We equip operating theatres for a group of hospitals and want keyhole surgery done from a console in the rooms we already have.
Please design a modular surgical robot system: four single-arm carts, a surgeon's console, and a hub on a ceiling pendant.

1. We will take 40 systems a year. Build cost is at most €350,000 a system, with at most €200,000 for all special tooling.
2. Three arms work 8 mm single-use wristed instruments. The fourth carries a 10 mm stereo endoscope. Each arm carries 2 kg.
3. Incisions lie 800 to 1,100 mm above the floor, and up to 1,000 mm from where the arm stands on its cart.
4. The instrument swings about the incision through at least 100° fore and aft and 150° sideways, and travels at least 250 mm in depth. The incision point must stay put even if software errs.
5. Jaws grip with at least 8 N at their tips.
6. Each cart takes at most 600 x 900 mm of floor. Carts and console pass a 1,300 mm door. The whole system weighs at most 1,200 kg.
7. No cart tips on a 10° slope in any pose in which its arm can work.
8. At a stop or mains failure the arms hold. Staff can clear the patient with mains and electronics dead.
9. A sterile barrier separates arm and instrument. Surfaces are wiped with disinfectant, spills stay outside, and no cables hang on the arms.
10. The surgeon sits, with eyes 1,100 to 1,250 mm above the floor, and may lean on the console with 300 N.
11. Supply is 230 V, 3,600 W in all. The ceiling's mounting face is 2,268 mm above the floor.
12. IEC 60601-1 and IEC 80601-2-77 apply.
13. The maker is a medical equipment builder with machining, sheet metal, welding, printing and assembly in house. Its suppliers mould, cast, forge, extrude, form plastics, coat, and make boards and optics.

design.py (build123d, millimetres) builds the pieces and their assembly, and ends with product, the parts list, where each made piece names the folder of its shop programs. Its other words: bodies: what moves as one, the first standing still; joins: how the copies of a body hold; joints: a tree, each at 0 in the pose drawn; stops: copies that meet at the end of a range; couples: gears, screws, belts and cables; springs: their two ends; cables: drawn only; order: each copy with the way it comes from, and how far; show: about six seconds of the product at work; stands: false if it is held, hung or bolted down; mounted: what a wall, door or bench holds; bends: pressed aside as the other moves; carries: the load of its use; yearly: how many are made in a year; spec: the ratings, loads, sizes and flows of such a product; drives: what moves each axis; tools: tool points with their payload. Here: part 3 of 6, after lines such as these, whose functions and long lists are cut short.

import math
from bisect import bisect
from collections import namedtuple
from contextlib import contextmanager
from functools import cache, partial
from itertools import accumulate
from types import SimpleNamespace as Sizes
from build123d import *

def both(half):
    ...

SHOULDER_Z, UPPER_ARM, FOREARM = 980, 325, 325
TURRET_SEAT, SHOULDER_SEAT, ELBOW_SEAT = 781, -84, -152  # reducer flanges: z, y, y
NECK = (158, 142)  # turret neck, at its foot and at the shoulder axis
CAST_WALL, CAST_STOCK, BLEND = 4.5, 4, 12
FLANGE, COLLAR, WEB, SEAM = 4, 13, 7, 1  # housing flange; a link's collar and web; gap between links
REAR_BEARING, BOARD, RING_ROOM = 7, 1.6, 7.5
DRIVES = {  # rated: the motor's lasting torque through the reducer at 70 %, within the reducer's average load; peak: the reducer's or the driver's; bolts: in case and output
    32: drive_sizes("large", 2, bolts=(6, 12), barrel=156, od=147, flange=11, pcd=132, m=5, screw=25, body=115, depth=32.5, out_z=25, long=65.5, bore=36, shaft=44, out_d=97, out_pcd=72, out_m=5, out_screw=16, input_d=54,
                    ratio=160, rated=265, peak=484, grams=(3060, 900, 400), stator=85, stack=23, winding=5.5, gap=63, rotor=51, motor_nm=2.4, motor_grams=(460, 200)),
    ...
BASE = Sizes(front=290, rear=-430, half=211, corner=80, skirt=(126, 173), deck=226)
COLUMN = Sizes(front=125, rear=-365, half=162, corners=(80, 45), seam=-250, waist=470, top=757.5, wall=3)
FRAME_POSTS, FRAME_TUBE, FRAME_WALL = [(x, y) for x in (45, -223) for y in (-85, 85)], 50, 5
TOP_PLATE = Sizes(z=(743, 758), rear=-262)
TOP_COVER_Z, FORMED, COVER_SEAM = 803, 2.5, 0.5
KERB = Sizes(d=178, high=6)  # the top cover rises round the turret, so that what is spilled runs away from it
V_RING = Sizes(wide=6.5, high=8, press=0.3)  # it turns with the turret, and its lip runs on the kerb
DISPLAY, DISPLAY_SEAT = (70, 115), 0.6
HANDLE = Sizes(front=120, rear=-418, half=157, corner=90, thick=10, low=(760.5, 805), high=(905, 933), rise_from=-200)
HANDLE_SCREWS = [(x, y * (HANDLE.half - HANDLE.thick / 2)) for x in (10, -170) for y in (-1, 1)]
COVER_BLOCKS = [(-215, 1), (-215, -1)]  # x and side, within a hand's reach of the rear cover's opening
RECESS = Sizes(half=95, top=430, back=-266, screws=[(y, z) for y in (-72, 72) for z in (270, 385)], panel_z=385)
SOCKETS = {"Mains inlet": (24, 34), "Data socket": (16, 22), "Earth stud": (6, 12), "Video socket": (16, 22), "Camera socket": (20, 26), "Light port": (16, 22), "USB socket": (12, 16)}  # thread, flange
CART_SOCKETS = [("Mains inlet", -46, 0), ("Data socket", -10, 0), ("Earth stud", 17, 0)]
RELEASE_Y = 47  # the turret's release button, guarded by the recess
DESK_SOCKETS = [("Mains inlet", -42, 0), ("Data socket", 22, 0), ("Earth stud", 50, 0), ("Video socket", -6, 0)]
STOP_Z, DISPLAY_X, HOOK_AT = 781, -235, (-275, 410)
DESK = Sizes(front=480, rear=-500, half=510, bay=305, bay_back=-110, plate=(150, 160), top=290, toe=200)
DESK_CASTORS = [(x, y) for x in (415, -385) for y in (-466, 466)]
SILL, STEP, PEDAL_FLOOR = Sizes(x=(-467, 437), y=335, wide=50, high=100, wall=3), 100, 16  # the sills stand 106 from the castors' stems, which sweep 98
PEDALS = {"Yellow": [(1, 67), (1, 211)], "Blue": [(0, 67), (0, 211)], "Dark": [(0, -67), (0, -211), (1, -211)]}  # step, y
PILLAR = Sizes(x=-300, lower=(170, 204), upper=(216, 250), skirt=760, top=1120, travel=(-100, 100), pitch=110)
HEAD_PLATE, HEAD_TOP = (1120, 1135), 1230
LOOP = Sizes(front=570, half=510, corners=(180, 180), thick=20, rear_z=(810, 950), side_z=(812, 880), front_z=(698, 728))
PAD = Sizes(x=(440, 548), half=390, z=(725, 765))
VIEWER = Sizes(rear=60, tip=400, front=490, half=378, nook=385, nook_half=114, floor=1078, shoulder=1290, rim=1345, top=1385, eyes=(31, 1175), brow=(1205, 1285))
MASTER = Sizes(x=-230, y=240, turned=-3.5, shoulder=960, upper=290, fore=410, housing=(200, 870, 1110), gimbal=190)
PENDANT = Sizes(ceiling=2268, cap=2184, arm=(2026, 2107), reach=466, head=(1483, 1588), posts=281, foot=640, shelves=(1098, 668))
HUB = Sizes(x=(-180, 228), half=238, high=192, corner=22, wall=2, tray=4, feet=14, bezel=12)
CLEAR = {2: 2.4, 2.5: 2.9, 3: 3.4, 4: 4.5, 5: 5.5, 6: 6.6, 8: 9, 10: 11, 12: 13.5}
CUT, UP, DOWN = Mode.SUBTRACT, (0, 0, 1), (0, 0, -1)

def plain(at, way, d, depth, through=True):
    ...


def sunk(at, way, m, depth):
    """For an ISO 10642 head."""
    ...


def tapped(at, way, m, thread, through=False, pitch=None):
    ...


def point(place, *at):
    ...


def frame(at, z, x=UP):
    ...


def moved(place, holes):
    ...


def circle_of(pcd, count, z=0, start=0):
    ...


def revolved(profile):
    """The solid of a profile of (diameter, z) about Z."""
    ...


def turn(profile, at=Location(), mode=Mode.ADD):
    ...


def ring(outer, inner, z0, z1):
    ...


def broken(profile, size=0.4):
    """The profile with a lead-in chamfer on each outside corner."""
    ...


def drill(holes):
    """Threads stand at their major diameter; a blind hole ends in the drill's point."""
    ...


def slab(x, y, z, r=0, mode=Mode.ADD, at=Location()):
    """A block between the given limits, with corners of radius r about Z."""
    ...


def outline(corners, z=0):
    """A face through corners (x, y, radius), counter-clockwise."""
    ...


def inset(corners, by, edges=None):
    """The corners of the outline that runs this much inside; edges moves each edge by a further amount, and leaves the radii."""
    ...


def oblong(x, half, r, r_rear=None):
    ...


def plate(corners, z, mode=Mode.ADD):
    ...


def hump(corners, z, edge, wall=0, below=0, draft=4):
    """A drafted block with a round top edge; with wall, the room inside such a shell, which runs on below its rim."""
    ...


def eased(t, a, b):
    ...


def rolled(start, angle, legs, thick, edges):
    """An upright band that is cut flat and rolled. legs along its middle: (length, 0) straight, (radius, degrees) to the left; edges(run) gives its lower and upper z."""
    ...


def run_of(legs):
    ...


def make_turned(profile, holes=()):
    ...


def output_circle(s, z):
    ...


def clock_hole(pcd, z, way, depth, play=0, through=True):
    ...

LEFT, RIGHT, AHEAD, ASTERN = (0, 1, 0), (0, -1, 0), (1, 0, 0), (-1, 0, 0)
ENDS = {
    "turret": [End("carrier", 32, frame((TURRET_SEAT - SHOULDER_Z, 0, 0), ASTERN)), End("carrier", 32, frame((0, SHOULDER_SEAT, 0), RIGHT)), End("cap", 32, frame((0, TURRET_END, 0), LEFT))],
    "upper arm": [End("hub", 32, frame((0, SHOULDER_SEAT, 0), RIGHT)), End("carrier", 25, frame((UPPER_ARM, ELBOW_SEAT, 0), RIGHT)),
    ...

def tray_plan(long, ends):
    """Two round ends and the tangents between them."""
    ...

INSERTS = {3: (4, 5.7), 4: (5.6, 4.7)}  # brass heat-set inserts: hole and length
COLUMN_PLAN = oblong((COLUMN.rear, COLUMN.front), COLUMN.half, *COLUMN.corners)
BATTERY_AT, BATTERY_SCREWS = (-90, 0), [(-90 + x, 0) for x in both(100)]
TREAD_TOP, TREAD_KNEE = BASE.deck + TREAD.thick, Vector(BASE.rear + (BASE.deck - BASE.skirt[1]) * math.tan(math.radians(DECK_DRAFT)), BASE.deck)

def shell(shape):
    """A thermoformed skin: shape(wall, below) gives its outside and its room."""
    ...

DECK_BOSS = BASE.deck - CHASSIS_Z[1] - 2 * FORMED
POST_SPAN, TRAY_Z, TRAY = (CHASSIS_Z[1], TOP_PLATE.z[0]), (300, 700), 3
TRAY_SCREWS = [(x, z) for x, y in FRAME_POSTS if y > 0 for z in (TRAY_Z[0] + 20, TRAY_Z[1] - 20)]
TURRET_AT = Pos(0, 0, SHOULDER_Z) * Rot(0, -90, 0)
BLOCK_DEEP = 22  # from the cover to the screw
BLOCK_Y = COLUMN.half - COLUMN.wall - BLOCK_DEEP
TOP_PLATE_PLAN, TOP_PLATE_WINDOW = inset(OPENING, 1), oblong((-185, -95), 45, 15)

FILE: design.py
def top_plate_holes():
    s, low, high = DRIVES[32], *TOP_PLATE.z
    return [*moved(TURRET_AT * ENDS["turret"][0].at, [*(plain(p, UP, CLEAR[s.out_m], high - low - 2) for p in output_circle(s, s.out_z)), clock_hole(s.out_pcd, s.out_z, UP, high - low - 2, 0.1)]),
            *(plain((x, y, high), DOWN, CLEAR[5], high - low) for x, y in HANDLE_SCREWS), *(tapped((x, side * BLOCK_Y, low), UP, 5, high - low, True) for x, side in COVER_BLOCKS)]


def make_top_plate():
    with BuildPart() as top:
        plate(TOP_PLATE_PLAN, TOP_PLATE.z)
        plate(TOP_PLATE_WINDOW, TOP_PLATE.z, CUT)
        turn(ring(30, 0, *TOP_PLATE.z), mode=CUT)
        turn(ring(DRIVES[32].out_d + 0.03, 0, TURRET_SEAT - DRIVES[32].out_z, TOP_PLATE.z[1]), mode=CUT)
        drill(top_plate_holes())
    return top.part


def column_wall(x, z=(BASE.deck, COLUMN.top)):
    plate(COLUMN_PLAN, z)
    plate(inset(COLUMN_PLAN, COLUMN.wall), z, CUT)
    slab(x, both(COLUMN.half + 1), z, mode=Mode.INTERSECT)


def make_front_cover():
    with BuildPart() as cover:
        column_wall((COLUMN.seam + 0.75, COLUMN.front + 1))
    return cover.part


ON_REAR = frame((COLUMN.rear, 0, 0), AHEAD, LEFT)  # x left, y up, z into the column
VENTS = [(y, z) for y in (-24, 24) for z in range(690, 730, 9)]


REAR_SPAN, REAR_Z, HOOD_Z = (COLUMN.rear - 1, COLUMN.seam - 0.75), (BASE.deck, COLUMN.waist - 0.75), (COLUMN.waist + 0.75, COLUMN.top)
SEAM_STRIP = oblong(both(30), 15, 3)  # bonded behind the seam between rear cover and hood
SEAM_STRIPS = [frame((COLUMN.rear + COLUMN.wall, 0, COLUMN.waist), AHEAD, LEFT), *(frame((COLUMN.seam - 36, side * (COLUMN.half - COLUMN.wall), COLUMN.waist), (0, -side, 0), AHEAD) for side in (-1, 1))]


def make_rear_cover():
    with BuildPart() as cover:
        column_wall(REAR_SPAN, REAR_Z)
        slab(both(RECESS.half), (BASE.deck - 30, RECESS.top), (-1, 5), 15, CUT, ON_REAR)
    return cover.part


def make_rear_hood():
    with BuildPart() as hood:
        column_wall(REAR_SPAN, HOOD_Z)
        for y, z in VENTS:
            slab((y - 20, y + 20), (z - 2, z + 2), (-1, 5), 1.9, CUT, ON_REAR)
    return hood.part


COVER_BLOCK_HOLES = [plain((0, 0, 0), DOWN, CLEAR[5], 20)]


def make_cover_block():
    """Its step passes under the heads of the handle's screws as the front cover slides off."""
    with BuildPart() as block:
        slab(both(30), (-8, BLOCK_DEEP), (-20, -6))
        slab(both(30), both(8), (-6, 0))
        drill(COVER_BLOCK_HOLES)
    return block.part


RECESS_DEEP = RECESS.back - COLUMN.rear - COLUMN.wall
RECESS_SPAN = ((-RECESS.half - 18, RECESS.half + 18), (TREAD_TOP + COVER_SEAM, RECESS.top + 21))
RECESS_HOLES = [*(plain((y, z, RECESS_DEEP), DOWN, CLEAR[5], FORMED) for y, z in RECESS.screws), *(plain((y, RECESS.panel_z, RECESS_DEEP), DOWN, max(SOCKETS[name][0] + 1, 13), FORMED) for name, y, _ in CART_SOCKETS),
                plain((RELEASE_Y, RECESS.panel_z, RECESS_DEEP), DOWN, 17, FORMED)]


def recess_shape(wall, below):
    """In the rear cover's frame, from its inner face; it runs on under the deck and is trimmed there."""
    wide = RECESS.half + FORMED + 1
    return hump([(-wide, BASE.deck - 50, 20), (wide, BASE.deck - 50, 20), (wide, RECESS.top + FORMED + 1, 20), (-wide, RECESS.top + FORMED + 1, 20)], (0, RECESS_DEEP), 8, wall, below, 3)


def make_recess():
    with BuildPart() as recess:
        slab(*RECESS_SPAN, (0, FORMED))
        shell(recess_shape)
        slab(*RECESS_SPAN, (0, RECESS_DEEP), mode=Mode.INTERSECT)
        drill(RECESS_HOLES)
    return recess.part


def socket_holes(sockets, z, thick):
    return [tapped((x, y, z), DOWN, SOCKETS[name][0], thick, True, 1) for name, x, y in sockets]


PANEL_PLAN, PANEL_SCREWS = oblong(both(82), 30, 8), [plain((y, 0, 3), DOWN, CLEAR[5], 3) for y, z in RECESS.screws if z == RECESS.panel_z]
PANEL_HOLES = [*PANEL_SCREWS, *socket_holes(CART_SOCKETS, 3, 3), tapped((RELEASE_Y, 0, 3), DOWN, 16, 3, True, 1)]
DESK_PANEL_HOLES = [*PANEL_SCREWS, *socket_holes(DESK_SOCKETS, 3, 3)]


def make_socket(name):
    m, flange = SOCKETS[name]
    mouth = [(0, 14), (6, 14), (6, 4)] if m == 6 else [(0, -8), (m - 5, -8), (m - 5, 8), (m + 2, 8), (m + 2, 4)]
    return make_turned([*mouth, (flange, 4), (flange, 0), (m, 0), (m, -22), (0, -22)])


def make_spacer(long):
    return make_turned(ring(10, 5.3, 0, long))


TOP_PLAN = oblong((COLUMN.rear + 8, HANDLE.front - HANDLE.thick - 1.5), HANDLE.half - HANDLE.thick - 1.5, HANDLE.corner - HANDLE.thick - 1.5, 60)
STOP_AT = Pos(TOP_PLAN[0][0] + (STOP_Z - TOP_PLATE.z[1]) * math.tan(math.radians(4)), 0, STOP_Z) * Rot(0, -86, 0)
DISPLAY_PLAN = oblong((DISPLAY_X - DISPLAY[0] / 2 - 0.5, DISPLAY_X + DISPLAY[0] / 2 + 0.5), DISPLAY[1] / 2 + 0.5, 6.5)
TOP_COVER_HOLES = [*(plain((x, y, TOP_PLATE.z[1] + FORMED), DOWN, 10.5, FORMED) for x, y in HANDLE_SCREWS), plain((DISPLAY_X, 0, TOP_COVER_Z), DOWN, 12, FORMED), *moved(STOP_AT, [plain((0, 0, 0), DOWN, 16.25, FORMED)])]


def top_cover_shape(wall, below):
    top, crown = TOP_COVER_Z + KERB.high - wall, KERB.d - 2 * wall * math.tan(math.radians(22.5))
    kerb = revolved([(0, top), (crown, top), (crown + 2 * KERB.high + 2, top - KERB.high - 1), (0, top - KERB.high - 1)])
    block = hump(TOP_PLAN, (TOP_PLATE.z[1], TOP_COVER_Z), 8, wall, below).fuse(kerb).solid()
    for d, radius in ((crown, 6 - wall), (crown + 2 * KERB.high, 3 + wall)):
        block = block.fillet(radius, [edge for edge in block.edges().filter_by(GeomType.CIRCLE) if abs(edge.radius - d / 2) < 0.01])
    return block


def make_turret_seal():
    """A V-ring, stretched on the turret's neck; z = 0 lies on the kerb."""
    foot, v = TURRET_SEAT + FLANGE - CAST_STOCK, V_RING
    neck = NECK[0] + (NECK[1] - NECK[0]) * (TOP_COVER_Z + KERB.high + v.high - foot) / (SHOULDER_Z - foot)
    bore = round(neck - 2 * v.press, 1)
    return make_turned([(bore, v.high), (bore + 7, v.high), (bore + 9, 4), (bore + 4, 3.2), (bore + 2 * v.wide, 0.6), (bore + 2 * v.wide, -v.press), (bore + 2 * v.wide - 1, -v.press), (bore, 2.4)])


def make_top_cover():
    with BuildPart() as cover:
        plate(COLUMN_PLAN, (TOP_PLATE.z[1], TOP_PLATE.z[1] + FORMED))
        shell(top_cover_shape)
        turn(ring(NECK[0] + 3, 0, TOP_COVER_Z - 10, TOP_COVER_Z + KERB.high + 1), mode=CUT)
        plate(DISPLAY_PLAN, (TOP_COVER_Z - DISPLAY_SEAT, TOP_COVER_Z + 1), CUT)
        drill(TOP_COVER_HOLES)
    return cover.part


def handle_legs():
    r, side = HANDLE.corner - HANDLE.thick / 2, HANDLE.front - HANDLE.rear - 2 * HANDLE.corner
    half, level = HANDLE.half - HANDLE.corner, HANDLE.front - HANDLE.corner - HANDLE.rise_from
    one = [(half - 0.2, 0), (r, 90), (level, 0), (side - level, 0), (r, 90)]
    return [*one, (2 * half, 0), *one[::-1]]


def handle_edges(run):
    legs = handle_legs()
    start, end = run_of(legs[:3]), run_of(legs[:5]) + 15
    t = (min(run, run_of(legs) - run) - start) / (end - start)
    return [eased(t, a, b) for a, b in zip(HANDLE.low, HANDLE.high)]


HANDLE_START = (HANDLE.front - HANDLE.thick / 2, 0.2, 0)
HANDLE_HOLES = [tapped((x, y, HANDLE.low[0]), UP, 5, 14) for x, y in HANDLE_SCREWS]


def make_handle():
    with BuildPart() as handle:
        add(rolled(HANDLE_START, 90, handle_legs(), HANDLE.thick, handle_edges))
        drill(HANDLE_HOLES)
    return handle.part


def make_stop_button():
    return make_turned([(0, -3.1), (12.2, -3.1), (12.2, 5), (22, 5), (23, 4), (23, 0), (16, 0), (16, -12), (15, -12), (15, -36), (0, -36)])


def make_stop_head():
    return make_turned([(0, 20), (22, 19), (30, 15), (30, 11), (27, 9), (12, 9), (12, 1), (0, 1)])


def make_panel_nut():
    with BuildPart() as nut:
        with BuildSketch():
            RegularPolygon(10, 6, major_radius=False)
            Circle(8, mode=CUT)
        extrude(amount=4)
    return nut.part


def make_screen(long, wide):
    with BuildPart() as screen:
        slab(both(long / 2), both(wide / 2), (0, 4), 6)
    return screen.part


def make_cable_hook():
    with BuildPart() as hook:
        turn(ring(36, 0, 0, 4))
        turn(ring(20, 0, 0, 30))
        slab(both(13), (-13, 60), (26, 34), 12)
        fillet(hook.faces().sort_by(Axis.Z)[-1].edges(), 3)
    return hook.part


# Bought units in cases: length, width, height and the pitch of two M4 threads underneath (a fan's on its diagonal)
UNITS = {"Power supply": (190, 100, 42, 150), "Controller": (150, 105, 45, 120), "Brake resistor": (110, 40, 20, 90), "Fan": (80, 80, 25, 71.5), "Computer": (240, 200, 60, 200),
         "Camera unit": (220, 100, 60, 180), "Video receiver": (120, 70, 25, 100)}


def unit_threads(name):
    return [tapped((x, x * (name == "Fan"), 0), UP, 4, 8) for x in both(UNITS[name][3] / 2)]


def make_unit(name):
    long, wide, high, _ = UNITS[name]
    with BuildPart() as unit:
        slab(both(long / 2), both(wide / 2), (0, high), 4)
        if name == "Fan":
            turn(ring(76, 32, 0, high), mode=CUT)
            slab(both(39), both(2), (high - 3, high))  # struts
            slab(both(2), both(39), (high - 3, high))
        else:
            for k in range(-2, 3):
                slab(both(long / 2 - 12), (k * wide / 6 - wide / 24, k * wide / 6 + wide / 24), (high - 6, high), mode=CUT)  # cooling ribs
        drill(unit_threads(name))
    return unit.part


def make_battery():
    with BuildPart() as battery:
        slab(both(88), both(55), (0, 110), 6)
        slab(both(110), both(20), (0, 4), 6)
        drill([plain((x - BATTERY_AT[0], y, 4), DOWN, CLEAR[6], 4) for x, y in BATTERY_SCREWS])
    return battery.part


SAFETY_BOARD, SAFETY_HOLES = (100, 70), [(x, y) for x in both(45) for y in both(30)]


def make_safety_board():
    with BuildPart() as board:
        slab(both(SAFETY_BOARD[0] / 2), both(SAFETY_BOARD[1] / 2), (0, BOARD))
        drill([plain((x, y, BOARD), DOWN, 3.2, BOARD) for x, y in SAFETY_HOLES])
    return board.part


def make_standoff():
    with BuildPart() as standoff:
        with BuildSketch():
            RegularPolygon(2.75, 6, major_radius=False)
        extrude(amount=10)
        turn(ring(3, 0, -5, 0))
        turn(ring(3, 0, 3, 10), mode=CUT)
    return standoff.part


ON_TRAY = frame((0, FRAME_POSTS[1][1] + FRAME_TUBE / 2, 0), RIGHT, AHEAD)  # x forward, y up, z into the column
TRAY_PLAN = [(x, z, 8) for x, z in ((-245, TRAY_Z[0]), (67, TRAY_Z[0]), (67, TRAY_Z[1]), (-245, TRAY_Z[1]))]
TRAY_UNITS, TRAY_BOARD = {"Power supply": (-89, 365), "Controller": (-110, 495), "Brake resistor": (-89, 680), "Fan": (-30, 608)}, (-135, 608)


def unit_holes(units, board, thick):
    """Holes in a sheet whose upper face, z = 0, carries units and a safety board; a fan draws through holes too small for a finger."""
    grille = [Vector(units["Fan"]) + Vector(p) for p in circle_of(37, 8) + circle_of(64, 14)] if "Fan" in units else []
    return [*(plain((x + h.at.X, y + h.at.Y, 0), DOWN, CLEAR[4], thick) for name, (x, y) in units.items() for h in unit_threads(name)), *(plain(p, DOWN, 10, thick) for p in grille),
            *(tapped((board[0] + x, board[1] + y, 0), DOWN, 3, thick, True) for x, y in SAFETY_HOLES)]


TRAY_HOLES = [*unit_holes(TRAY_UNITS, TRAY_BOARD, TRAY), *(plain((x, z, 0), DOWN, CLEAR[5], TRAY) for x, z in TRAY_SCREWS)]


def make_tray():
    with BuildPart() as tray:
        plate(TRAY_PLAN, (-TRAY, 0))
        drill(TRAY_HOLES)
    return tray.part


# ================================================================ the console's base
DESK_PLAN = [(DESK.rear, -DESK.half, 70), (DESK.front, -DESK.half, 70), (DESK.front, -DESK.bay, 35), (DESK.bay_back, -DESK.bay, 25), (DESK.bay_back, DESK.bay, 25), (DESK.front, DESK.bay, 35), (DESK.front, DESK.half, 70), (DESK.rear, DESK.half, 70)]
DESK_BOSSES = [(x, y) for x in (-440, -170) for y in (-265, 265)]
DESK_UNITS, DESK_BOARD = {"Power supply": (-300, -190), "Controller": (-300, 190)}, (-175, 150)
PEDAL_WAY, DESK_EARTH = (-170, -150), (-405, -115)
PILLAR_BOLTS = [(PILLAR.x + x, y) for x in both(PILLAR.pitch / 2) for y in both(PILLAR.pitch / 2)]
DESK_HOLES = [*(tapped((x, y, DESK.plate[0]), UP, 12, 10, True) for x, y in DESK_CASTORS), *(plain((x, y, DESK.plate[1]), DOWN, CLEAR[5], 10) for x, y in DESK_BOSSES),
              *(plain((x, y, DESK.plate[1]), DOWN, CLEAR[8], 10) for x, y in PILLAR_BOLTS), *moved(Pos(0, 0, DESK.plate[1]), unit_holes(DESK_UNITS, DESK_BOARD, 10)), plain((*PEDAL_WAY, DESK.plate[1]), DOWN, 25, 10),
              tapped((*DESK_EARTH, DESK.plate[1]), DOWN, 5, 10, True)]


def make_console_plate():
    with BuildPart() as base:
        plate(inset(DESK_PLAN, 9), DESK.plate)
        drill(DESK_HOLES)
    return base.part


def make_tube(long, wide, high, wall, holes=()):
    """Box tube along X from 0, centred on it."""
    with BuildPart() as tube:
        with BuildSketch(Plane.YZ):
            RectangleRounded(wide, high, 1.5 * wall)
            RectangleRounded(wide - 2 * wall, high - 2 * wall, 0.5 * wall, mode=CUT)
        extrude(amount=long)
        if holes:
            drill(holes)
    return tube.part


def make_sill():
    return make_tube(SILL.x[1] - SILL.x[0], SILL.wide, SILL.high, SILL.wall)


SILL_PLUG = Sizes(head=3, edge=2, long=16, wall=2, rib=1.5, ribs=(4, 8, 12))


def make_sill_plug():
    """Its ribs grip in the tube, and its rounded oblong head covers the sawn edges."""
    p, plan = SILL_PLUG, oblong(both(SILL.high / 2), SILL.wide / 2, 1.5 * SILL.wall)
    with BuildPart() as plug:
        plate(plan, (0, p.head))
        fillet(plug.faces().sort_by(Axis.Z)[-1].edges(), p.edge)
        plate(inset(plan, SILL.wall + p.rib), (-p.long, 0))
        for deep in p.ribs:
            plate(inset(plan, SILL.wall), (-deep - p.rib, -deep))
        plate(inset(plan, SILL.wall + p.rib + p.wall), (-p.long, 0), CUT)
    return plug.part

BAY_HALF, PEDAL_EARS = SILL.y - SILL.wide / 2, 44
PEDAL_SPOTS = [(DESK.bay_back + STEP / 2, PEDAL_FLOOR + STEP) if high else (DESK.bay_back + STEP + 65, PEDAL_FLOOR) for high in (0, 1)]
STEP_LONG, PEDAL_TRAY = 2 * BAY_HALF - 20, 4
STEP_HOLES = [tapped((STEP_LONG / 2 + y + ear, 0, STEP / 2), DOWN, 3, 3, True) for spots in PEDALS.values() for high, y in spots if high for ear in both(PEDAL_EARS)]
PEDAL_TRAY_HOLES = [tapped((PEDAL_SPOTS[0][0], y + ear, PEDAL_FLOOR), DOWN, 3, PEDAL_TRAY, True) for spots in PEDALS.values() for high, y in spots if not high for ear in both(PEDAL_EARS)]
PEDAL_RIB = Sizes(x=(DESK.bay_back + STEP, 130), toe=50, thick=10)  # it parts the dark pedals from those that switch energy
PEDAL_RIB_PLAN = [(PEDAL_RIB.x[0], PEDAL_FLOOR, 0), (PEDAL_RIB.x[1], PEDAL_FLOOR, 0), (PEDAL_RIB.x[1], PEDAL_RIB.toe, 12), (PEDAL_RIB.x[0], PEDAL_FLOOR + STEP, 0)]
PEDAL_TRAY_X, PEDAL_TRAY_TOP = (DESK.bay_back - 10, 340), 120


def make_pedal_step():
    return make_tube(STEP_LONG, STEP, STEP, 3, STEP_HOLES)


def channel(across, high, thick, radius, long, at=Location()):
    """A bent U: its floor's underside on y = 0, its legs up y, its length along z."""
    outer = [(across[0], 0, radius + thick), (across[1], 0, radius + thick), (across[1], high + 9, 0), (across[0], high + 9, 0)]
    with BuildPart(mode=Mode.PRIVATE) as bent:
        plate(outer, long)
        plate(inset(outer, thick), long, CUT)
        slab(across, (high, high + 10), long, mode=CUT)
    add(at * bent.part)


def make_pedal_tray():
    with BuildPart() as tray:
        channel(both(BAY_HALF), PEDAL_TRAY_TOP - PEDAL_FLOOR + PEDAL_TRAY, PEDAL_TRAY, PEDAL_TRAY, PEDAL_TRAY_X, frame((0, 0, PEDAL_FLOOR - PEDAL_TRAY), AHEAD, LEFT))
        drill(PEDAL_TRAY_HOLES)
    return tray.part


def make_pedal_base():
    with BuildPart() as base:
        slab(both(42), both(30), (0, 14), 6)
        slab(both(8), both(PEDAL_EARS + 6), (0, 3), 5)
        slab((-42, -28), both(30), (14, 26))
        turn(ring(5.1, 0, -31, 31), frame((-35, 0, 20), LEFT), CUT)
        drill([plain((0, ear, 3), DOWN, CLEAR[3], 3) for ear in both(PEDAL_EARS)])
    return base.part


def make_pedal():
    with BuildPart() as treadle:
        slab(both(46), both(36), (12, 40), 9)
        fillet(treadle.faces().sort_by(Axis.Z)[-1].edges(), 5)
        slab((-47, 43), both(31), (11, 31), mode=CUT)
        turn(ring(5, 0, -33, 33), frame((-35, 0, 20), LEFT))
    return treadle.part


def desk_skirt_shape(wall, below):
    return hump(inset(DESK_PLAN, -1), (BASE.skirt[0], DESK.plate[1] + FORMED), 5, wall, below, 3)


DESK_SKIRT_OPENING = oblong((-420, DESK.bay_back - 12), 250, 15)
DESK_SKIRT_HOLES = [plain((x, y, DESK.plate[1] + FORMED), DOWN, d, FORMED) for d, spots in ((CLEAR[5], DESK_BOSSES), (23, DESK_CASTORS)) for x, y in spots]


def make_console_skirt():
    with BuildPart() as skirt:
        shell(desk_skirt_shape)
        plate(DESK_SKIRT_OPENING, (150, 170), CUT)
        drill(DESK_SKIRT_HOLES)
    return skirt.part


DESK_RIM = DESK.plate[1] + FORMED + 0.5


def desk_cover_shape(wall, below):
    """Level round the pillar; its two legs fall in an arc to the toes."""
    block = hump(DESK_PLAN, (DESK_RIM, DESK.top + 30), 0, wall, below)
    run, drop = DESK.front - DESK.bay_back - 40, DESK.top - DESK.toe
    radius = (run * run + drop * drop) / (2 * drop) - wall
    x, top, end = DESK.front - run, DESK.top - wall, math.asin((run + 20) / radius)
    arc = [(x + radius * math.sin(a), -600, top - radius * (1 - math.cos(a))) for a in (0, end / 2, end)]
    side = Wire([Edge.make_three_point_arc(*arc), *Wire.make_polygon([arc[2], (arc[2][0], -600, 100), (-600, -600, 100), (-600, -600, top), arc[0]], close=False).edges()])
    block = (block & Solid.extrude(Face(side), (0, 1200, 0))).solid()
    roof = Shell([f for f in block.faces() if f.normal_at().Z > 0.8])
    return block.fillet(14 - wall, [e for e in roof.edges() if sum(any(e.is_same(o) for o in f.edges()) for f in roof.faces()) == 1])


PILLAR_OPENING = oblong((PILLAR.x - PILLAR.lower[0] / 2 - 2, PILLAR.x + PILLAR.lower[0] / 2 + 2), PILLAR.lower[1] / 2 + 2, 32)
DESK_PANEL = Pos(DESK.rear + (225 - DESK_RIM) * math.tan(math.radians(4)), 0, 225) * Rot(0, 4, 0) * frame((0, 0, 0), ASTERN, LEFT)
FOOT_SENSOR = Sizes(y=sum(y for _, y in PEDALS["Yellow"]) / 2, z=177, wide=44, high=22, thick=8)  # it tells over which pedal a foot hovers
FOOT_SENSOR_AT = Pos(DESK.bay_back, FOOT_SENSOR.y, DESK_RIM) * Rot(0, -4, 0) * frame((0, 0, FOOT_SENSOR.z - DESK_RIM), AHEAD, LEFT)
DESK_COVER_HOLES = [*moved(DESK_PANEL, [plain((h.at.X, 0, 0), DOWN, max(h.tap + 1, 13) if h.tap else h.d, FORMED) for h in DESK_PANEL_HOLES]), *moved(FOOT_SENSOR_AT, [plain((0, 0, 0), DOWN, 5, FORMED)])]
PILLAR_COLLAR = Sizes(z=(DESK.top, DESK.top + 30), thick=3, gap=0.4)


def make_foot_sensor():
    with BuildPart() as sensor:
        slab(both(FOOT_SENSOR.wide / 2), both(FOOT_SENSOR.high / 2), (0, FOOT_SENSOR.thick), 6)
        fillet(sensor.faces().sort_by(Axis.Z)[-1].edges(), 2)
    return sensor.part


def make_pillar_collar():
    with BuildPart() as collar:
        plate(inset(PILLAR_OPENING, -PILLAR_COLLAR.thick), PILLAR_COLLAR.z)
        plate(PILLAR_OPENING, PILLAR_COLLAR.z, CUT)
        slab((DESK.rear, PILLAR.x), both(PILLAR_COLLAR.gap / 2), PILLAR_COLLAR.z, mode=CUT)
    return collar.part


def make_console_cover():
    with BuildPart() as cover:
        shell(desk_cover_shape)
        plate(PILLAR_OPENING, (DESK.top - 10, DESK.top + 1), CUT)
        drill(DESK_COVER_HOLES)
    return cover.part


def make_nut(m, across, high):
    with BuildPart() as nut:
        with BuildSketch():
            RegularPolygon(across / 2, 6, major_radius=False)
            Circle(m / 2, mode=CUT)
        extrude(amount=high)
    return nut.part


# ================================================================ pillar, head and armrest
PILLAR_FOOT_THREADS = [tapped((x, y, DESK.plate[1]), UP, 8, 20, True) for x, y in PILLAR_BOLTS]
LOOP_REAR = PILLAR.x - PILLAR.upper[0] / 2 - LOOP.thick
LOOP_BOLTS = [(y, z) for y in (-50, 50) for z in (840, 920)]
PILLAR_TOP_THREADS = [*(tapped((x, y, PILLAR.top), DOWN, 8, 20, True) for x, y in PILLAR_BOLTS), *(tapped((LOOP_REAR + LOOP.thick, y, z), AHEAD, 8, 20, True) for y, z in LOOP_BOLTS)]
PILLAR_WAY = (PILLAR.x + 55, 0)


def pillar_plan(sizes, r, more=0):
    return inset(oblong((PILLAR.x - sizes[0] / 2, PILLAR.x + sizes[0] / 2), sizes[1] / 2, r), -more)


def make_pillar_foot():
    """The fixed tube, with motor and self-locking screw inside, and a hole for the cables in its front wall."""
    with BuildPart() as tube:
        plate(pillar_plan(PILLAR.lower, 30), (DESK.plate[1], 995))
        plate(pillar_plan(PILLAR.lower, 30, -5), (DESK.plate[1] + 20, 995), CUT)
        turn(ring(70, 0, DESK.plate[1], 380), Pos(PILLAR.x, 0))
        turn(ring(20, 0, 380, 990), Pos(PILLAR.x, 0))
        drill([*PILLAR_FOOT_THREADS, plain((PILLAR.x + PILLAR.lower[0] / 2, 0, 215), ASTERN, 24, 6)])
    return tube.part


def make_pillar_top():
    with BuildPart() as tube:
        plate(pillar_plan(PILLAR.upper, 45), (PILLAR.skirt, PILLAR.top))
        chamfer(tube.faces().sort_by(Axis.Z)[0].edges(), 16)
        plate(pillar_plan(PILLAR.lower, 30, 0.2), (PILLAR.skirt, PILLAR.top - 24.9), CUT)
        drill([*PILLAR_TOP_THREADS, plain((*PILLAR_WAY, PILLAR.top), DOWN, 24, 25)])
    return tube.part


HEAD_PLAN = oblong((PILLAR.x - 130, MASTER.x + 100), 335, 95)
HEAD_BOSSES, MAST, MAST_BOLTS = [(-385, y) for y in (-165, 165)], (70, 60), [(PILLAR.x + x, 0) for x in both(20)]
HEAD_THICK, YAW_SEATS = HEAD_PLATE[1] - HEAD_PLATE[0], [Pos(MASTER.x, y, HEAD_PLATE[1]) * Rot(0, 0, MASTER.turned) for y in both(MASTER.y)]
RECEIVER_AT = Pos(-180, 0, HEAD_PLATE[1]) * Rot(0, 0, 90)


def head_holes():
    low, top = HEAD_PLATE
    through = [*((spot, CLEAR[8]) for spot in PILLAR_BOLTS), *((spot, CLEAR[5]) for spot in HEAD_BOSSES), (PILLAR_WAY, 24), *(((MASTER.x - 45, y), 12) for y in both(MASTER.y))]
    return [*(plain((*spot, top), DOWN, d, HEAD_THICK) for spot, d in through), *(sunk((x, y, low), UP, 8, HEAD_THICK) for x, y in MAST_BOLTS),
            *(h for seat in YAW_SEATS for h in servo_seat("Arm", seat * frame((0, 0, 0), DOWN, AHEAD), HEAD_THICK, 0.2)),
            *moved(RECEIVER_AT, [plain(h.at, DOWN, CLEAR[4], HEAD_THICK) for h in unit_threads("Video receiver")])]


def make_head_plate():
    with BuildPart() as head:
        plate(inset(HEAD_PLAN, 8), HEAD_PLATE)
        drill(head_holes())
    return head.part


def head_cover_shape(wall, below):
    return hump(HEAD_PLAN, (HEAD_PLATE[0], HEAD_TOP), 14, wall, below)


MAST_OPENING = oblong((PILLAR.x - MAST[0] / 2 - 3, PILLAR.x + MAST[0] / 2 + 30), MAST[1] / 2 + 3, 6)


def make_head_cover():
    with BuildPart() as cover:
        shell(head_cover_shape)
        plate(MAST_OPENING, (HEAD_TOP - 10, HEAD_TOP + 1), CUT)
    return cover.part


MAST_HOLES = [tapped((x, y, z), way, 8, 20) for x, y in MAST_BOLTS for z, way in ((HEAD_PLATE[1], UP), (VIEWER.shoulder, DOWN))]


def make_mast():
    with BuildPart() as mast:
        slab((PILLAR.x - MAST[0] / 2, PILLAR.x + MAST[0] / 2), both(MAST[1] / 2), (HEAD_PLATE[1], VIEWER.shoulder))
        drill(MAST_HOLES)
    return mast.part


BOOM = Sizes(x=(PILLAR.x - 40, 330), wide=80, high=50, wall=6)
OPTICS_SCREWS, FIN_BOSSES = [(x, y) for x in (130, 310) for y in (-20, 20)], [(x, 0) for x in (-90, 10)]
BOOM_HOLES = [*(plain((x - BOOM.x[0], y, side * BOOM.high / 2), (0, 0, -side), d, BOOM.wall) for x, y in MAST_BOLTS for side, d in ((1, 15), (-1, CLEAR[8]))),
              *(tapped((x - BOOM.x[0], y, -BOOM.high / 2), UP, 5, BOOM.wall, True) for x, y in OPTICS_SCREWS),
              *(plain((x - BOOM.x[0], y, -BOOM.high / 2), UP, 20, BOOM.wall) for x, y in [PILLAR_WAY, *FIN_BOSSES]), *(plain((x - BOOM.x[0], y, BOOM.high / 2), DOWN, CLEAR[5], BOOM.wall) for x, y in FIN_BOSSES)]


def make_boom():
    return make_tube(BOOM.x[1] - BOOM.x[0], BOOM.wide, BOOM.high, BOOM.wall, BOOM_HOLES)


FIN_X, FIN_SEAM, FIN_TOP = (PILLAR.x - 100, VIEWER.rear - 6), -137, VIEWER.shoulder + BOOM.high + DECK_BOSS + FORMED


def fin_shape(wall, below):
    return hump(oblong((FIN_X[0], FIN_X[1] + 80), 80, 50), (HEAD_TOP, FIN_TOP), 25, wall, below, 8)


def make_fin(span):
    """Fin and nose are trimmed from the same formed shape."""
    with BuildPart() as fin:
        shell(fin_shape)
        slab(span, both(100), (HEAD_TOP + COVER_SEAM, FIN_TOP + 1), mode=Mode.INTERSECT)
    return fin.part


def loop_legs():
    rear, front = (r - LOOP.thick / 2 for r in LOOP.corners)
    one = [(LOOP.half - LOOP.corners[0] - 0.2, 0), (rear, 90), (LOOP.front - LOOP_REAR - sum(LOOP.corners), 0), (front, 90)]
    return [*one, (2 * (LOOP.half - LOOP.corners[1]), 0), *one[::-1]]


def loop_edges(run):
    legs = loop_legs()
    run, wing, side, nose = min(run, run_of(legs) - run), run_of(legs[:1]), run_of(legs[:2]), run_of(legs[:4])
    return [eased((run - wing) / (side - wing), a, b) + eased((run - side) / (nose - side), 0, c - b) for a, b, c in zip(LOOP.rear_z, LOOP.side_z, LOOP.front_z)]


LOOP_START = (LOOP_REAR + LOOP.thick / 2, -0.2, 0)
LOOP_HOLES = [plain((LOOP_REAR, y, z), AHEAD, CLEAR[8], LOOP.thick) for y, z in LOOP_BOLTS]


def make_armrest_loop():
    with BuildPart() as loop:
        add(rolled(LOOP_START, -90, loop_legs(), LOOP.thick, loop_edges))
        drill(LOOP_HOLES)
    return loop.part


ARMREST_PLAN = [(LOOP.front - LOOP.corners[1] - 20, -LOOP.half + LOOP.thick, 0), (LOOP.front - LOOP.thick, -LOOP.half + LOOP.thick, LOOP.corners[1] - LOOP.thick), (LOOP.front - LOOP.thick, LOOP.half - LOOP.thick, LOOP.corners[1] - LOOP.thick),
                (LOOP.front - LOOP.corners[1] - 20, LOOP.half - LOOP.thick, 0), (PAD.x[0] - 5, PAD.half + 20, 40), (PAD.x[0] - 5, -PAD.half - 20, 40)]
DESK_STOP = (455, 435)
ARMREST_HOLES = [plain((*DESK_STOP, PAD.z[0]), DOWN, 16.25, 5), plain((sum(PAD.x) / 2, 0, PAD.z[0]), DOWN, 12, 5)]


def make_armrest_plate():
    with BuildPart() as rest:
        plate(ARMREST_PLAN, (PAD.z[0] - 5, PAD.z[0]))
        drill(ARMREST_HOLES)
    return rest.part


SAFETY_EDGE = Sizes(half=LOOP.half - LOOP.corners[1], wide=18, high=6)  # under the loop's front bar: a thigh that it meets sends the lift back up


def make_safety_edge():
    with BuildPart() as edge:
        slab(both(SAFETY_EDGE.wide / 2), both(SAFETY_EDGE.half), (-SAFETY_EDGE.high, 0))
        fillet(edge.faces().sort_by(Axis.Z)[0].edges().filter_by(Axis.Y), 4)
    return edge.part


def make_armrest_pad():
    with BuildPart() as pad:
        plate(oblong(PAD.x, PAD.half, 50, 30), PAD.z)
        fillet(pad.faces().sort_by(Axis.Z)[-1].edges(), 12)
        slab((sum(PAD.x) / 2 - 35.5, sum(PAD.x) / 2 + 35.5), both(58), (PAD.z[1] - 4, PAD.z[1]), 6.5, CUT)  # seat of the touchscreen
        turn(ring(16, 0, *PAD.z), Pos(sum(PAD.x) / 2, 0), CUT)
    return pad.part


# ================================================================ viewer
VIEWER_PLAN = [(VIEWER.rear, -VIEWER.half, 30), (VIEWER.tip, -VIEWER.half, 30), (VIEWER.front, -VIEWER.nook_half, 14), (VIEWER.nook, -VIEWER.nook_half, 14),
               (VIEWER.nook, VIEWER.nook_half, 14), (VIEWER.front, VIEWER.nook_half, 14), (VIEWER.tip, VIEWER.half, 30), (VIEWER.rear, VIEWER.half, 30)]
VIEWER_TAPER = [198, 22, 12, 15, 12, 22, 198, 100]  # how far each side has drawn in at the floor
VIEWER_DEEP, BAND_LEAN = VIEWER.shoulder - VIEWER.floor, 0.04


def viewer_shape(wall, below):
    """Flat facets from the floor up to a nearly upright band."""
    slopes = [move / VIEWER_DEEP for move in VIEWER_TAPER]
    inward = [wall * (math.hypot(1, k) - 1) for k in slopes]
    knee = [inset(VIEWER_PLAN, wall), VIEWER.shoulder]
    floor = [inset(VIEWER_PLAN, wall, [more + k * (VIEWER_DEEP - wall) for k, more in zip(slopes, inward)]), VIEWER.floor + wall]
    under = [inset(VIEWER_PLAN, wall, [more + k * 4 for k, more in zip(slopes, inward)]), VIEWER.shoulder - 4]
    high = VIEWER.rim + below - VIEWER.shoulder
    rim = [inset(VIEWER_PLAN, wall - BAND_LEAN * high), VIEWER.rim + below]
    block = Solid.make_loft([outline(*level).outer_wire() for level in (floor, under, [knee[0], knee[1] + 0.4 * wall], rim)], ruled=True)
    return block.fillet(8 - wall, block.faces().sort_by(Axis.Z)[0].edges())


def on_nook(y, z):
    """On the back wall of the nook for the surgeon's face, z out of it."""
    slope = VIEWER_TAPER[3] / VIEWER_DEEP
    return frame((VIEWER.nook - slope * (VIEWER.shoulder - z), y, z), (1, 0, -slope), LEFT)


SHELL_POSTS, LID_BOSSES = [(195, y) for y in (-95, 95)], [(210, y) for y in (-240, 240)]
HEAD_SENSOR, CHEEK_SLOPE = Sizes(x=430, z=1235), VIEWER_TAPER[4] / VIEWER_DEEP
HEAD_SENSOR_AT = frame((HEAD_SENSOR.x, VIEWER.nook_half + CHEEK_SLOPE * (VIEWER.shoulder - HEAD_SENSOR.z), HEAD_SENSOR.z), (0, -1, -CHEEK_SLOPE), AHEAD)  # on the nook's right cheek
LENS_BRACKET = Sizes(x=(322, 330), half=55, below=22, screws=both(46))  # it hangs on the optics plate with mirrors and displays; the shell doesn't touch the eyepieces
EYEPIECE = Sizes(x=380, barrel=23, thread=20)
VIEWER_HOLES = [*(h for y in both(VIEWER.eyes[0]) for h in moved(on_nook(y, VIEWER.eyes[1]), [plain((0, 0, 0), DOWN, EYEPIECE.barrel + 2, FORMED)])), *moved(HEAD_SENSOR_AT, [plain((0, 0, 0), DOWN, 5, FORMED)]),
                *(plain((x, y, VIEWER.floor), UP, CLEAR[5], FORMED) for x, y in SHELL_POSTS)]
BOOM_NOTCH = ((VIEWER.rear - 12, VIEWER.rear + 16), both(BOOM.wide / 2 + 2), (VIEWER.shoulder - 2, VIEWER.rim + 1))


def make_viewer_shell():
    with BuildPart() as viewer:
        shell(viewer_shape)
        slab(*BOOM_NOTCH, mode=CUT)
        drill(VIEWER_HOLES)
    return viewer.part


def viewer_lid_shape(wall, below):
    return hump(inset(VIEWER_PLAN, -BAND_LEAN * (VIEWER.rim - VIEWER.shoulder)), (VIEWER.rim + COVER_SEAM, VIEWER.top), 8, wall, below, 6)


GRAB = (340, 42)
GRAB_POST = VIEWER.top - FORMED - VIEWER.shoulder  # two posts take a hand's pull past the lid
GRAB_POST_HOLES = [tapped((0, 0, 0), UP, 5, 12), tapped((0, 0, GRAB_POST), DOWN, 4, 12)]
VIEWER_LID_HOLES = [plain((GRAB[0], y, VIEWER.top), DOWN, CLEAR[4], FORMED) for y in both(GRAB[1])]
GRAB_THREADS = [tapped((0, y, 0), UP, 4, 9) for y in both(GRAB[1])]


def make_viewer_lid():
    with BuildPart() as lid:
        shell(viewer_lid_shape)
        drill(VIEWER_LID_HOLES)
    return lid.part


def make_handle_post():
    return make_turned(ring(12, 0, 0, GRAB_POST), GRAB_POST_HOLES)


def make_bow_handle():
    with BuildPart() as bow:
        with BuildSketch(Plane.YZ):
            RectangleRounded(2 * GRAB[1] + 12, 44, 10)
            RectangleRounded(2 * GRAB[1] - 12, 26, 4, mode=CUT)
            split(bisect_by=Plane.XZ, keep=Keep.BOTTOM)
        extrude(amount=7, both=True)
        drill(GRAB_THREADS)
    return bow.part


OPTICS_Z, SIGHT_X = (VIEWER.shoulder - 6, VIEWER.shoulder), 265
OPTICS = [(name, Pos(SIGHT_X, y, OPTICS_Z[0]) * Rot(0, 0, turned)) for name, y, turned in (("Eye display", -160, 0), ("Eye display", 160, 0), ("Mirror", -VIEWER.eyes[0], -90), ("Mirror", VIEWER.eyes[0], 0))]
OPTICS_PLAN, GRAB_FEET = oblong((110, 348), 265, 20), [(GRAB[0], y) for y in both(GRAB[1])]
OPTIC_THREADS = [tapped((x, 0, 0), DOWN, 4, 8) for x in both(15)]
OPTICS_HOLES = [*(plain((x, y, OPTICS_Z[1]), DOWN, CLEAR[5], 6) for x, y in OPTICS_SCREWS + SHELL_POSTS + LID_BOSSES + GRAB_FEET), *(sunk(point(place, h.at.X, 0, 6), DOWN, 4, 6) for _, place in OPTICS for h in OPTIC_THREADS),
                *(sunk((sum(LENS_BRACKET.x) / 2, y, OPTICS_Z[1]), DOWN, 4, 6) for y in LENS_BRACKET.screws)]
SHELL_POST = OPTICS_Z[0] - VIEWER.floor - FORMED
SHELL_POST_HOLES = [tapped((0, 0, 0), UP, 5, 15), tapped((0, 0, SHELL_POST), DOWN, 5, 15)]


def make_viewer_post():
    return make_turned(ring(20, 0, 0, SHELL_POST), SHELL_POST_HOLES)


def make_optics_plate():
    with BuildPart() as deck:
        plate(OPTICS_PLAN, OPTICS_Z)
        drill(OPTICS_HOLES)
    return deck.part


LENS_THICK, LENS_HIGH = LENS_BRACKET.x[1] - LENS_BRACKET.x[0], OPTICS_Z[0] - VIEWER.eyes[1]
LENS_PLAN = [(-LENS_BRACKET.half, -LENS_BRACKET.below, 15), (LENS_BRACKET.half, -LENS_BRACKET.below, 15), (LENS_BRACKET.half, LENS_HIGH, 0), (-LENS_BRACKET.half, LENS_HIGH, 0)]
LENS_HOLES = [*(tapped((y, 0, LENS_THICK), DOWN, EYEPIECE.thread, LENS_THICK, True, 1) for y in both(VIEWER.eyes[0])), *(tapped((y, LENS_HIGH, LENS_THICK / 2), RIGHT, 4, 9) for y in LENS_BRACKET.screws)]


def make_eye_display():
    eye = VIEWER.eyes[1] - OPTICS_Z[0]
    with BuildPart() as display:
        slab(both(68), both(9), (eye - 40, eye + 40), 3)
        slab(both(24), both(7), (eye + 40, 0))
        drill(OPTIC_THREADS)
    return display.part


def make_mirror():
    eye = VIEWER.eyes[1] - OPTICS_Z[0]
    with BuildPart() as glass:
        plate([(-28, -28, 0), (28, -28, 0), (-28, 28, 0)], (eye - 28, eye + 28))
        slab((-26, -14), (-26, 6), (eye + 28, -14))
        slab((-26, 22), (-26, 7), (-14, 0))
        drill(OPTIC_THREADS)
    return glass.part


def make_eyepiece():
    end, seat = (x - EYEPIECE.x for x in LENS_BRACKET.x)
    return make_turned([(0, 9), (30, 8), (38, 14), (50, 14), (52, 12), (52, 0), (EYEPIECE.barrel, 0), (EYEPIECE.barrel, seat), (EYEPIECE.thread, seat), (EYEPIECE.thread, end), (0, end)])


def make_brow_pad():
    with BuildPart() as pad:
        slab(both(98), both((VIEWER.brow[1] - VIEWER.brow[0]) / 2 - 1), (0, 20), 10)
    return pad.part


def make_head_sensor():
    return make_turned([(0, 5), (10, 5), (16, 3), (16, 0), (0, 0)])


# ================================================================ hand controllers
SERVOS = {"Arm": Sizes(d=70, long=54, nose=24, pcd=38, m=4, screw=25, shaft=12, out=44, rated=14, peak=30, brake=True, grams=620),
          "Wrist": Sizes(d=34, long=62, nose=16, pcd=26, m=3, screw=20, shaft=8, out=30, rated=0.8, peak=1.6, brake=False, grams=130)}
LEG, LINK_GAP, YAW_DROP = 14, 2, 37
# Angled links: the servo whose shaft it sits on, the one that it carries, its two legs from their corner, its width
ANGLES = {"Yaw bracket": ("Arm", "Arm", 30, HEAD_PLATE[1] - YAW_DROP - MASTER.shoulder, 44), "Outer gimbal": ("Wrist", "Wrist", 80, MASTER.gimbal - LEG - LINK_GAP, 28),
          "Middle gimbal": ("Wrist", "Wrist", 88, 80 - LEG - LINK_GAP, 28), "Inner gimbal": ("Wrist", "Wrist", 45, 88 - LEG - LINK_GAP, 28)}


def servo_threads(kind):
    s = SERVOS[kind]
    return [tapped(p, DOWN, s.m, s.screw - LEG + 2) for p in circle_of(s.pcd, 4, 0, 45)]


def make_servo(kind):
    """Its pilot points along z from the mounting face."""
    s = SERVOS[kind]
    pilot = s.nose - 0.02
    return make_turned([(s.shaft + 0.1, 12), (pilot - 1, 12), (pilot, 11.5), (pilot, 0), (s.d, 0), (s.d, 6 - s.long), (s.d - 10, -s.long), (0, -s.long), (0, -10), (s.shaft + 0.1, -10)], servo_threads(kind))


def make_servo_shaft(kind):
    s = SERVOS[kind]
    with BuildPart() as shaft:
        turn(broken(ring(s.shaft, 0, -9.95, s.out)))
        slab((s.shaft / 2 - 1, s.shaft), both(s.shaft), (15, 50), mode=CUT)  # flat for the set screw
    return shaft.part


def shaft_seat(kind, at, way, deep, grub_way, grub_deep):
    """A reamed hole for a servo's shaft, and its set screw."""
    mid = Vector(at) + Vector(way) * (deep / 2)
    return [plain(at, way, SERVOS[kind].shaft + 0.02, deep), tapped(mid - Vector(grub_way) * grub_deep, grub_way, 4, grub_deep - 2, True)]


def servo_seat(kind, face, thick=LEG, play=0.02):
    """The hole for a servo's pilot, and four for the screws that take its torque."""
    s = SERVOS[kind]
    return moved(face, [plain((0, 0, thick), DOWN, s.nose + play, thick), *(sunk(p, DOWN, s.m, thick) for p in circle_of(s.pcd, 4, thick, 45))])


def angle_holes(name):
    on, holds, a, b, wide = ANGLES[name]
    lid = [tapped((a - h.at.Y, -LEG / 2, h.at.X), LEFT, 4, 9) for h in DRUM_LID_HOLES[:2]] if name == "Yaw bracket" else []
    return [*shaft_seat(on, (a, -LEG / 2, 0), LEFT, LEG, DOWN, wide / 2), *servo_seat(holds, frame((-LEG / 2, b, 0), AHEAD)), *lid]


def make_angle(name):
    on, holds, a, b, wide = ANGLES[name]
    t, a, b = LEG / 2, a + SERVOS[on].shaft + 4, b + SERVOS[holds].nose + 2
    with BuildPart() as link:
        plate([(-t, -t, 20), (a, -t, 5), (a, t, 5), (t, t, 7), (t, b, 5), (-t, b, 5)], both(wide / 2))
        drill(angle_holes(name))
    return link.part


MASTER_UPPER_HOLES = [*shaft_seat("Arm", (0, 0, LEG), DOWN, LEG, AHEAD, 20), *servo_seat("Arm", frame((MASTER.upper, 0, LEG), DOWN, AHEAD))]
MASTER_FORE_HOLES = [*shaft_seat("Arm", (0, 0, 14), DOWN, 28, AHEAD, 16), *servo_seat("Wrist", frame((MASTER.fore, -LEG / 2, 0), LEFT))]


def make_master_upper():
    with BuildPart() as link:
        extrude(tray_plan(MASTER.upper, (40, 52)), LEG, dir=UP)
        drill(MASTER_UPPER_HOLES)
    return link.part


def make_master_fore():
    with BuildPart() as link:
        plate([(-16, -16, 15), (40, -16, 60), (120, -LEG / 2, 60), (MASTER.fore + 18, -LEG / 2, 5), (MASTER.fore + 18, LEG / 2, 5), (120, LEG / 2, 60), (40, 16, 60), (-16, 16, 15)], both(14))
        drill(MASTER_FORE_HOLES)
    return link.part


GRIP_HOLES = shaft_seat("Wrist", (0, 0, 0), UP, 16, ASTERN, 10)
STEM = Sizes(half=6, wide=14, top=74, head=(15, 33), head_wide=16, core=3.7, slot_foot=19, play=0.25)
PADDLE = Sizes(thick=4, wide=12, long=50, hub=8, heel=7.5, loop=(38, 46), swing=15, pin=2.5)  # lengths from its pin
PADDLE_AT, PADDLE_OPEN = Pos(0, STEM.half + PADDLE.thick / 2, 28), Rot(-PADDLE.swing, 0, 0)
PINCH_SPRING = Sizes(outer=6, wire=0.5, coils=11, free=26, fitted=17.6, arm=14)  # it parts the paddles with 0.8 N at the fingers, 1.6 N when they are shut
PINCH_ARM = 28  # here a magnet in each paddle nears a Hall sensor in the stem, and the tool's jaws close
PINCH_AT, MAGNET_AT = frame((0, 0, PADDLE_AT.position.Z + PINCH_ARM), ASTERN), PADDLE_OPEN * frame((0, 0.2 - PADDLE.thick / 2, PINCH_ARM), LEFT)
PINCH_SPRING_AT = frame((0, -PINCH_SPRING.fitted / 2, PADDLE_AT.position.Z + PINCH_SPRING.arm), LEFT)


def make_grip():
    """A stem with a fork for each paddle. Open, a paddle's heel stands on the fork's core; shut, the paddle lies flat on the stem, which takes a harder pinch."""
    s, reach = STEM, PADDLE_AT.position.Y + PADDLE.hub / 2
    with BuildPart() as grip:
        slab(both(s.wide / 2), both(s.half), (s.head[1], s.top), 3)
        fillet(grip.faces().sort_by(Axis.Z)[-1].edges(), 2)
        slab(both(s.head_wide / 2), both(reach), s.head, 2)
        turn(ring(20, 0, 0, s.head[0]))
        for side in (-1, 1):
            slab(both(PADDLE.hub / 2 + s.play), (side * s.core, side * reach), (s.slot_foot, s.head[1]), mode=CUT)
            turn(ring(PADDLE.pin - 0.05, 0, *both(s.head_wide)), Rot(0, 0, 90 - 90 * side) * PADDLE_AT * Rot(0, 90, 0), CUT)
        turn(ring(PINCH_SPRING.outer + 1.4, 0, 0, PINCH_SPRING.fitted), PINCH_SPRING_AT, CUT)
        turn(ring(5.2, 0, *both(s.wide)), PINCH_AT, CUT)
        bore, grub = GRIP_HOLES
        drill([bore._replace(d=SERVOS["Wrist"].shaft + 0.2, through=False), plain(grub.at, grub.way, INSERTS[4][0], grub.depth)])
    return grip.part


def make_paddle():
    """A stiff lever with a finger's loop, about its pin and standing open."""
    p, half, spring = PADDLE, PADDLE.thick / 2, PINCH_SPRING
    peg = spring.outer - 2 * spring.wire - 0.6
    with BuildPart() as paddle:
        with BuildSketch(Plane(PADDLE_OPEN * Plane.YZ.location)):
            Circle(p.hub / 2)
            Polygon((-half, 0), (p.hub / 2, 0), (half, PINCH_ARM), (-half, PINCH_ARM), align=None)
        extrude(amount=p.hub / 2, both=True)
        slab(both(p.hub / 2), (STEM.core - PADDLE_AT.position.Y, 2), (-p.heel, -2))
        slab(both(p.wide / 2), both(half), (p.hub, p.long), 1, at=PADDLE_OPEN)
        turn(ring(26, 21, *p.loop), PADDLE_OPEN * Pos(0, half + 10, 0))
        turn([(0, -2), (peg - 1, -2), (peg, 0), (spring.outer, 0), (spring.outer, 3), (0, 3)], frame((0, spring.fitted / 2 - PADDLE_AT.position.Y, spring.arm), LEFT))  # the spring's seat
        turn(ring(p.pin + 0.2, 0, *both(p.hub)), Rot(0, 90, 0), CUT)
        turn(ring(4.2, 0, -1, 2), MAGNET_AT, CUT)
    return paddle.part


GRUBS = {3: (2, 1.5), 4: (2.5, 2)}  # ISO 4026: flat point and key


def make_grub(m, long):
    tip, key = GRUBS[m]
    with BuildPart() as screw:
        turn([(0, -long), (tip, -long), (m, (m - tip) / 2 - long), (m, 0), (0, 0)])
        with BuildSketch():
            RegularPolygon(key / 2, 6, major_radius=False)
        extrude(amount=-min(2.5, 0.4 * long), mode=CUT)
    return screw.part


DRUM_D, DRUM_Z = MASTER.housing[0], MASTER.housing[1:]
DRUM_LID_HOLES = [*(plain((x, 16, 5), DOWN, CLEAR[4], 5) for x in both(15)), plain((-45, 0, 5), DOWN, 12, 5)]


def make_drum():
    with BuildPart() as drum:
        turn(ring(DRUM_D, DRUM_D - 6, *DRUM_Z))
        slab((-DRUM_D, 0), both(0.2), DRUM_Z, mode=CUT)
    return drum.part


def make_drum_lid():
    with BuildPart() as lid:
        turn(ring(DRUM_D - 6.1, 16, 0, 5))
        drill(DRUM_LID_HOLES)
    return lid.part


def make_drum_cap():
    with BuildPart() as boss:
        turn(ring(150, 0, 60, DRUM_D / 2 + 13))
        fillet(boss.edges().sort_by(Axis.Z)[-1], 8)
        turn(ring(144, 0, 50, DRUM_D / 2 + 8), mode=CUT)
        turn(ring(DRUM_D + 0.1, 0, -90, 90), Rot(0, 90, 0), CUT)
    return boss.part


# ================================================================ pendant and hub
def make_ceiling_mount():
    with BuildPart() as mount:
        slab(both(150), both(150), (PENDANT.cap, PENDANT.ceiling), 60)
        fillet(mount.faces().sort_by(Axis.Z)[0].edges(), 10)
        turn([(40, PENDANT.cap), (108, PENDANT.cap), (108, PENDANT.arm[1] + 0.2), (80, PENDANT.arm[1] + 0.2), (80, PENDANT.arm[1] - 20), (100, PENDANT.arm[1] - 20), (100, PENDANT.arm[1] - 30), (40, PENDANT.arm[1] - 30)])
        slab(both(146), both(146), (PENDANT.cap + 12, PENDANT.ceiling), 56, CUT)
        turn(ring(40, 0, PENDANT.cap, PENDANT.ceiling), mode=CUT)
    return mount.part


def make_pendant_arm():
    low, high = PENDANT.arm
    with BuildPart() as arm:
        slab(both(108), (-PENDANT.reach - 108, 108), PENDANT.arm, 107)
        fillet([e for z in (0, -1) for e in arm.faces().sort_by(Axis.Z)[z].edges()], 19)
        slab(both(95), (-PENDANT.reach - 95, 95), (low + 19.8, high - 19.8), 94, CUT)
        turn(ring(80.2, 0, high - 20, high), mode=CUT)
        turn(ring(80.2, 0, low, low + 20), Pos(0, -PENDANT.reach), CUT)
    return arm.part


def make_pendant_head():
    low = PENDANT.arm[0]
    with BuildPart() as head:
        slab(both(85), both(315), PENDANT.head, 50)
        fillet(head.faces().sort_by(Axis.Z)[-1].edges(), 10)
        turn([(0, PENDANT.head[1]), (96, PENDANT.head[1]), (96, low - 48), (124, low - 48), (136, low - 0.2), (80, low - 0.2), (80, low + 20), (100, low + 20), (100, low + 30), (0, low + 30)])
        for y in both(PENDANT.posts):
            turn(broken(ring(52, 0, PENDANT.foot, PENDANT.head[0] + 1), 5), Pos(0, y))
        turn(ring(64, 0, PENDANT.head[0] + 20, low + 30), mode=CUT)
    return head.part


def make_pendant_shelf():
    with BuildPart() as shelf:
        slab(both(235), both(PENDANT.posts - 28), (-20, 0), 20)
        for side in (-1, 1):
            slab(both(36), (side * (PENDANT.posts - 40), side * (PENDANT.posts + 33)), (-24, -2), 20)
            slab((-225, 225), (side * (PENDANT.posts - 3), side * (PENDANT.posts + 5)), (-22, -4), 3)  # accessory rail
            turn(ring(52, 0, -25, 1), Pos(0, side * PENDANT.posts), CUT)
    return shelf.part


HUB_FEET, HUB_BOARD = [(x, y) for x in (-140, 190) for y in (-195, 195)], (-110, 110)
HUB_UNITS = {"Computer": (45, -108), "Camera unit": (55, 52), "Power supply": (70, 160)}
HUB_FLOOR, HUB_TRAY = HUB.wall + HUB.tray, (HUB.half - HUB.corner - 2, HUB.high - 14)
HUB_FRONT, HUB_BACK = frame((HUB.x[1], 0, HUB.high / 2), AHEAD, LEFT), frame((HUB.x[0], 0, HUB.high / 2), ASTERN, RIGHT)
HUB_BUTTON, BEZEL_SCREWS = (195, 52), [(y, 0) for y in (-150, 150)]
HUB_SCREEN, HUB_PORTS = Sizes(x=-82, size=(262, 166), lead=(-82, 40)), [("USB socket", x, -58) for x in (87, HUB_BUTTON[0])]
HUB_WINDOW = inset(oblong([HUB_SCREEN.x + x for x in both(HUB_SCREEN.size[0] / 2)], HUB_SCREEN.size[1] / 2, 6), -COVER_SEAM)
HUB_BACK_SCREWS = [(x, y) for x in both(198) for y in both(62)]
# Three fans in the rear wall draw 24 l/s in through the floor's front end and over the units, so the hub's 235 W warm the air by 8 K.
HUB_FANS, HUB_VENT = [(x, 38) for x in (-100, 0, 100)], Sizes(d=76, wide=2.4, pitch=4.4, count=17)
HUB_INLET = Sizes(x=187, long=38, wide=8, pitch=12, count=28)
HUB_FAN_SEATS = [HUB_BACK * Pos(x, y, -HUB.tray) * Rot(180, 0, 0) for x, y in HUB_FANS]
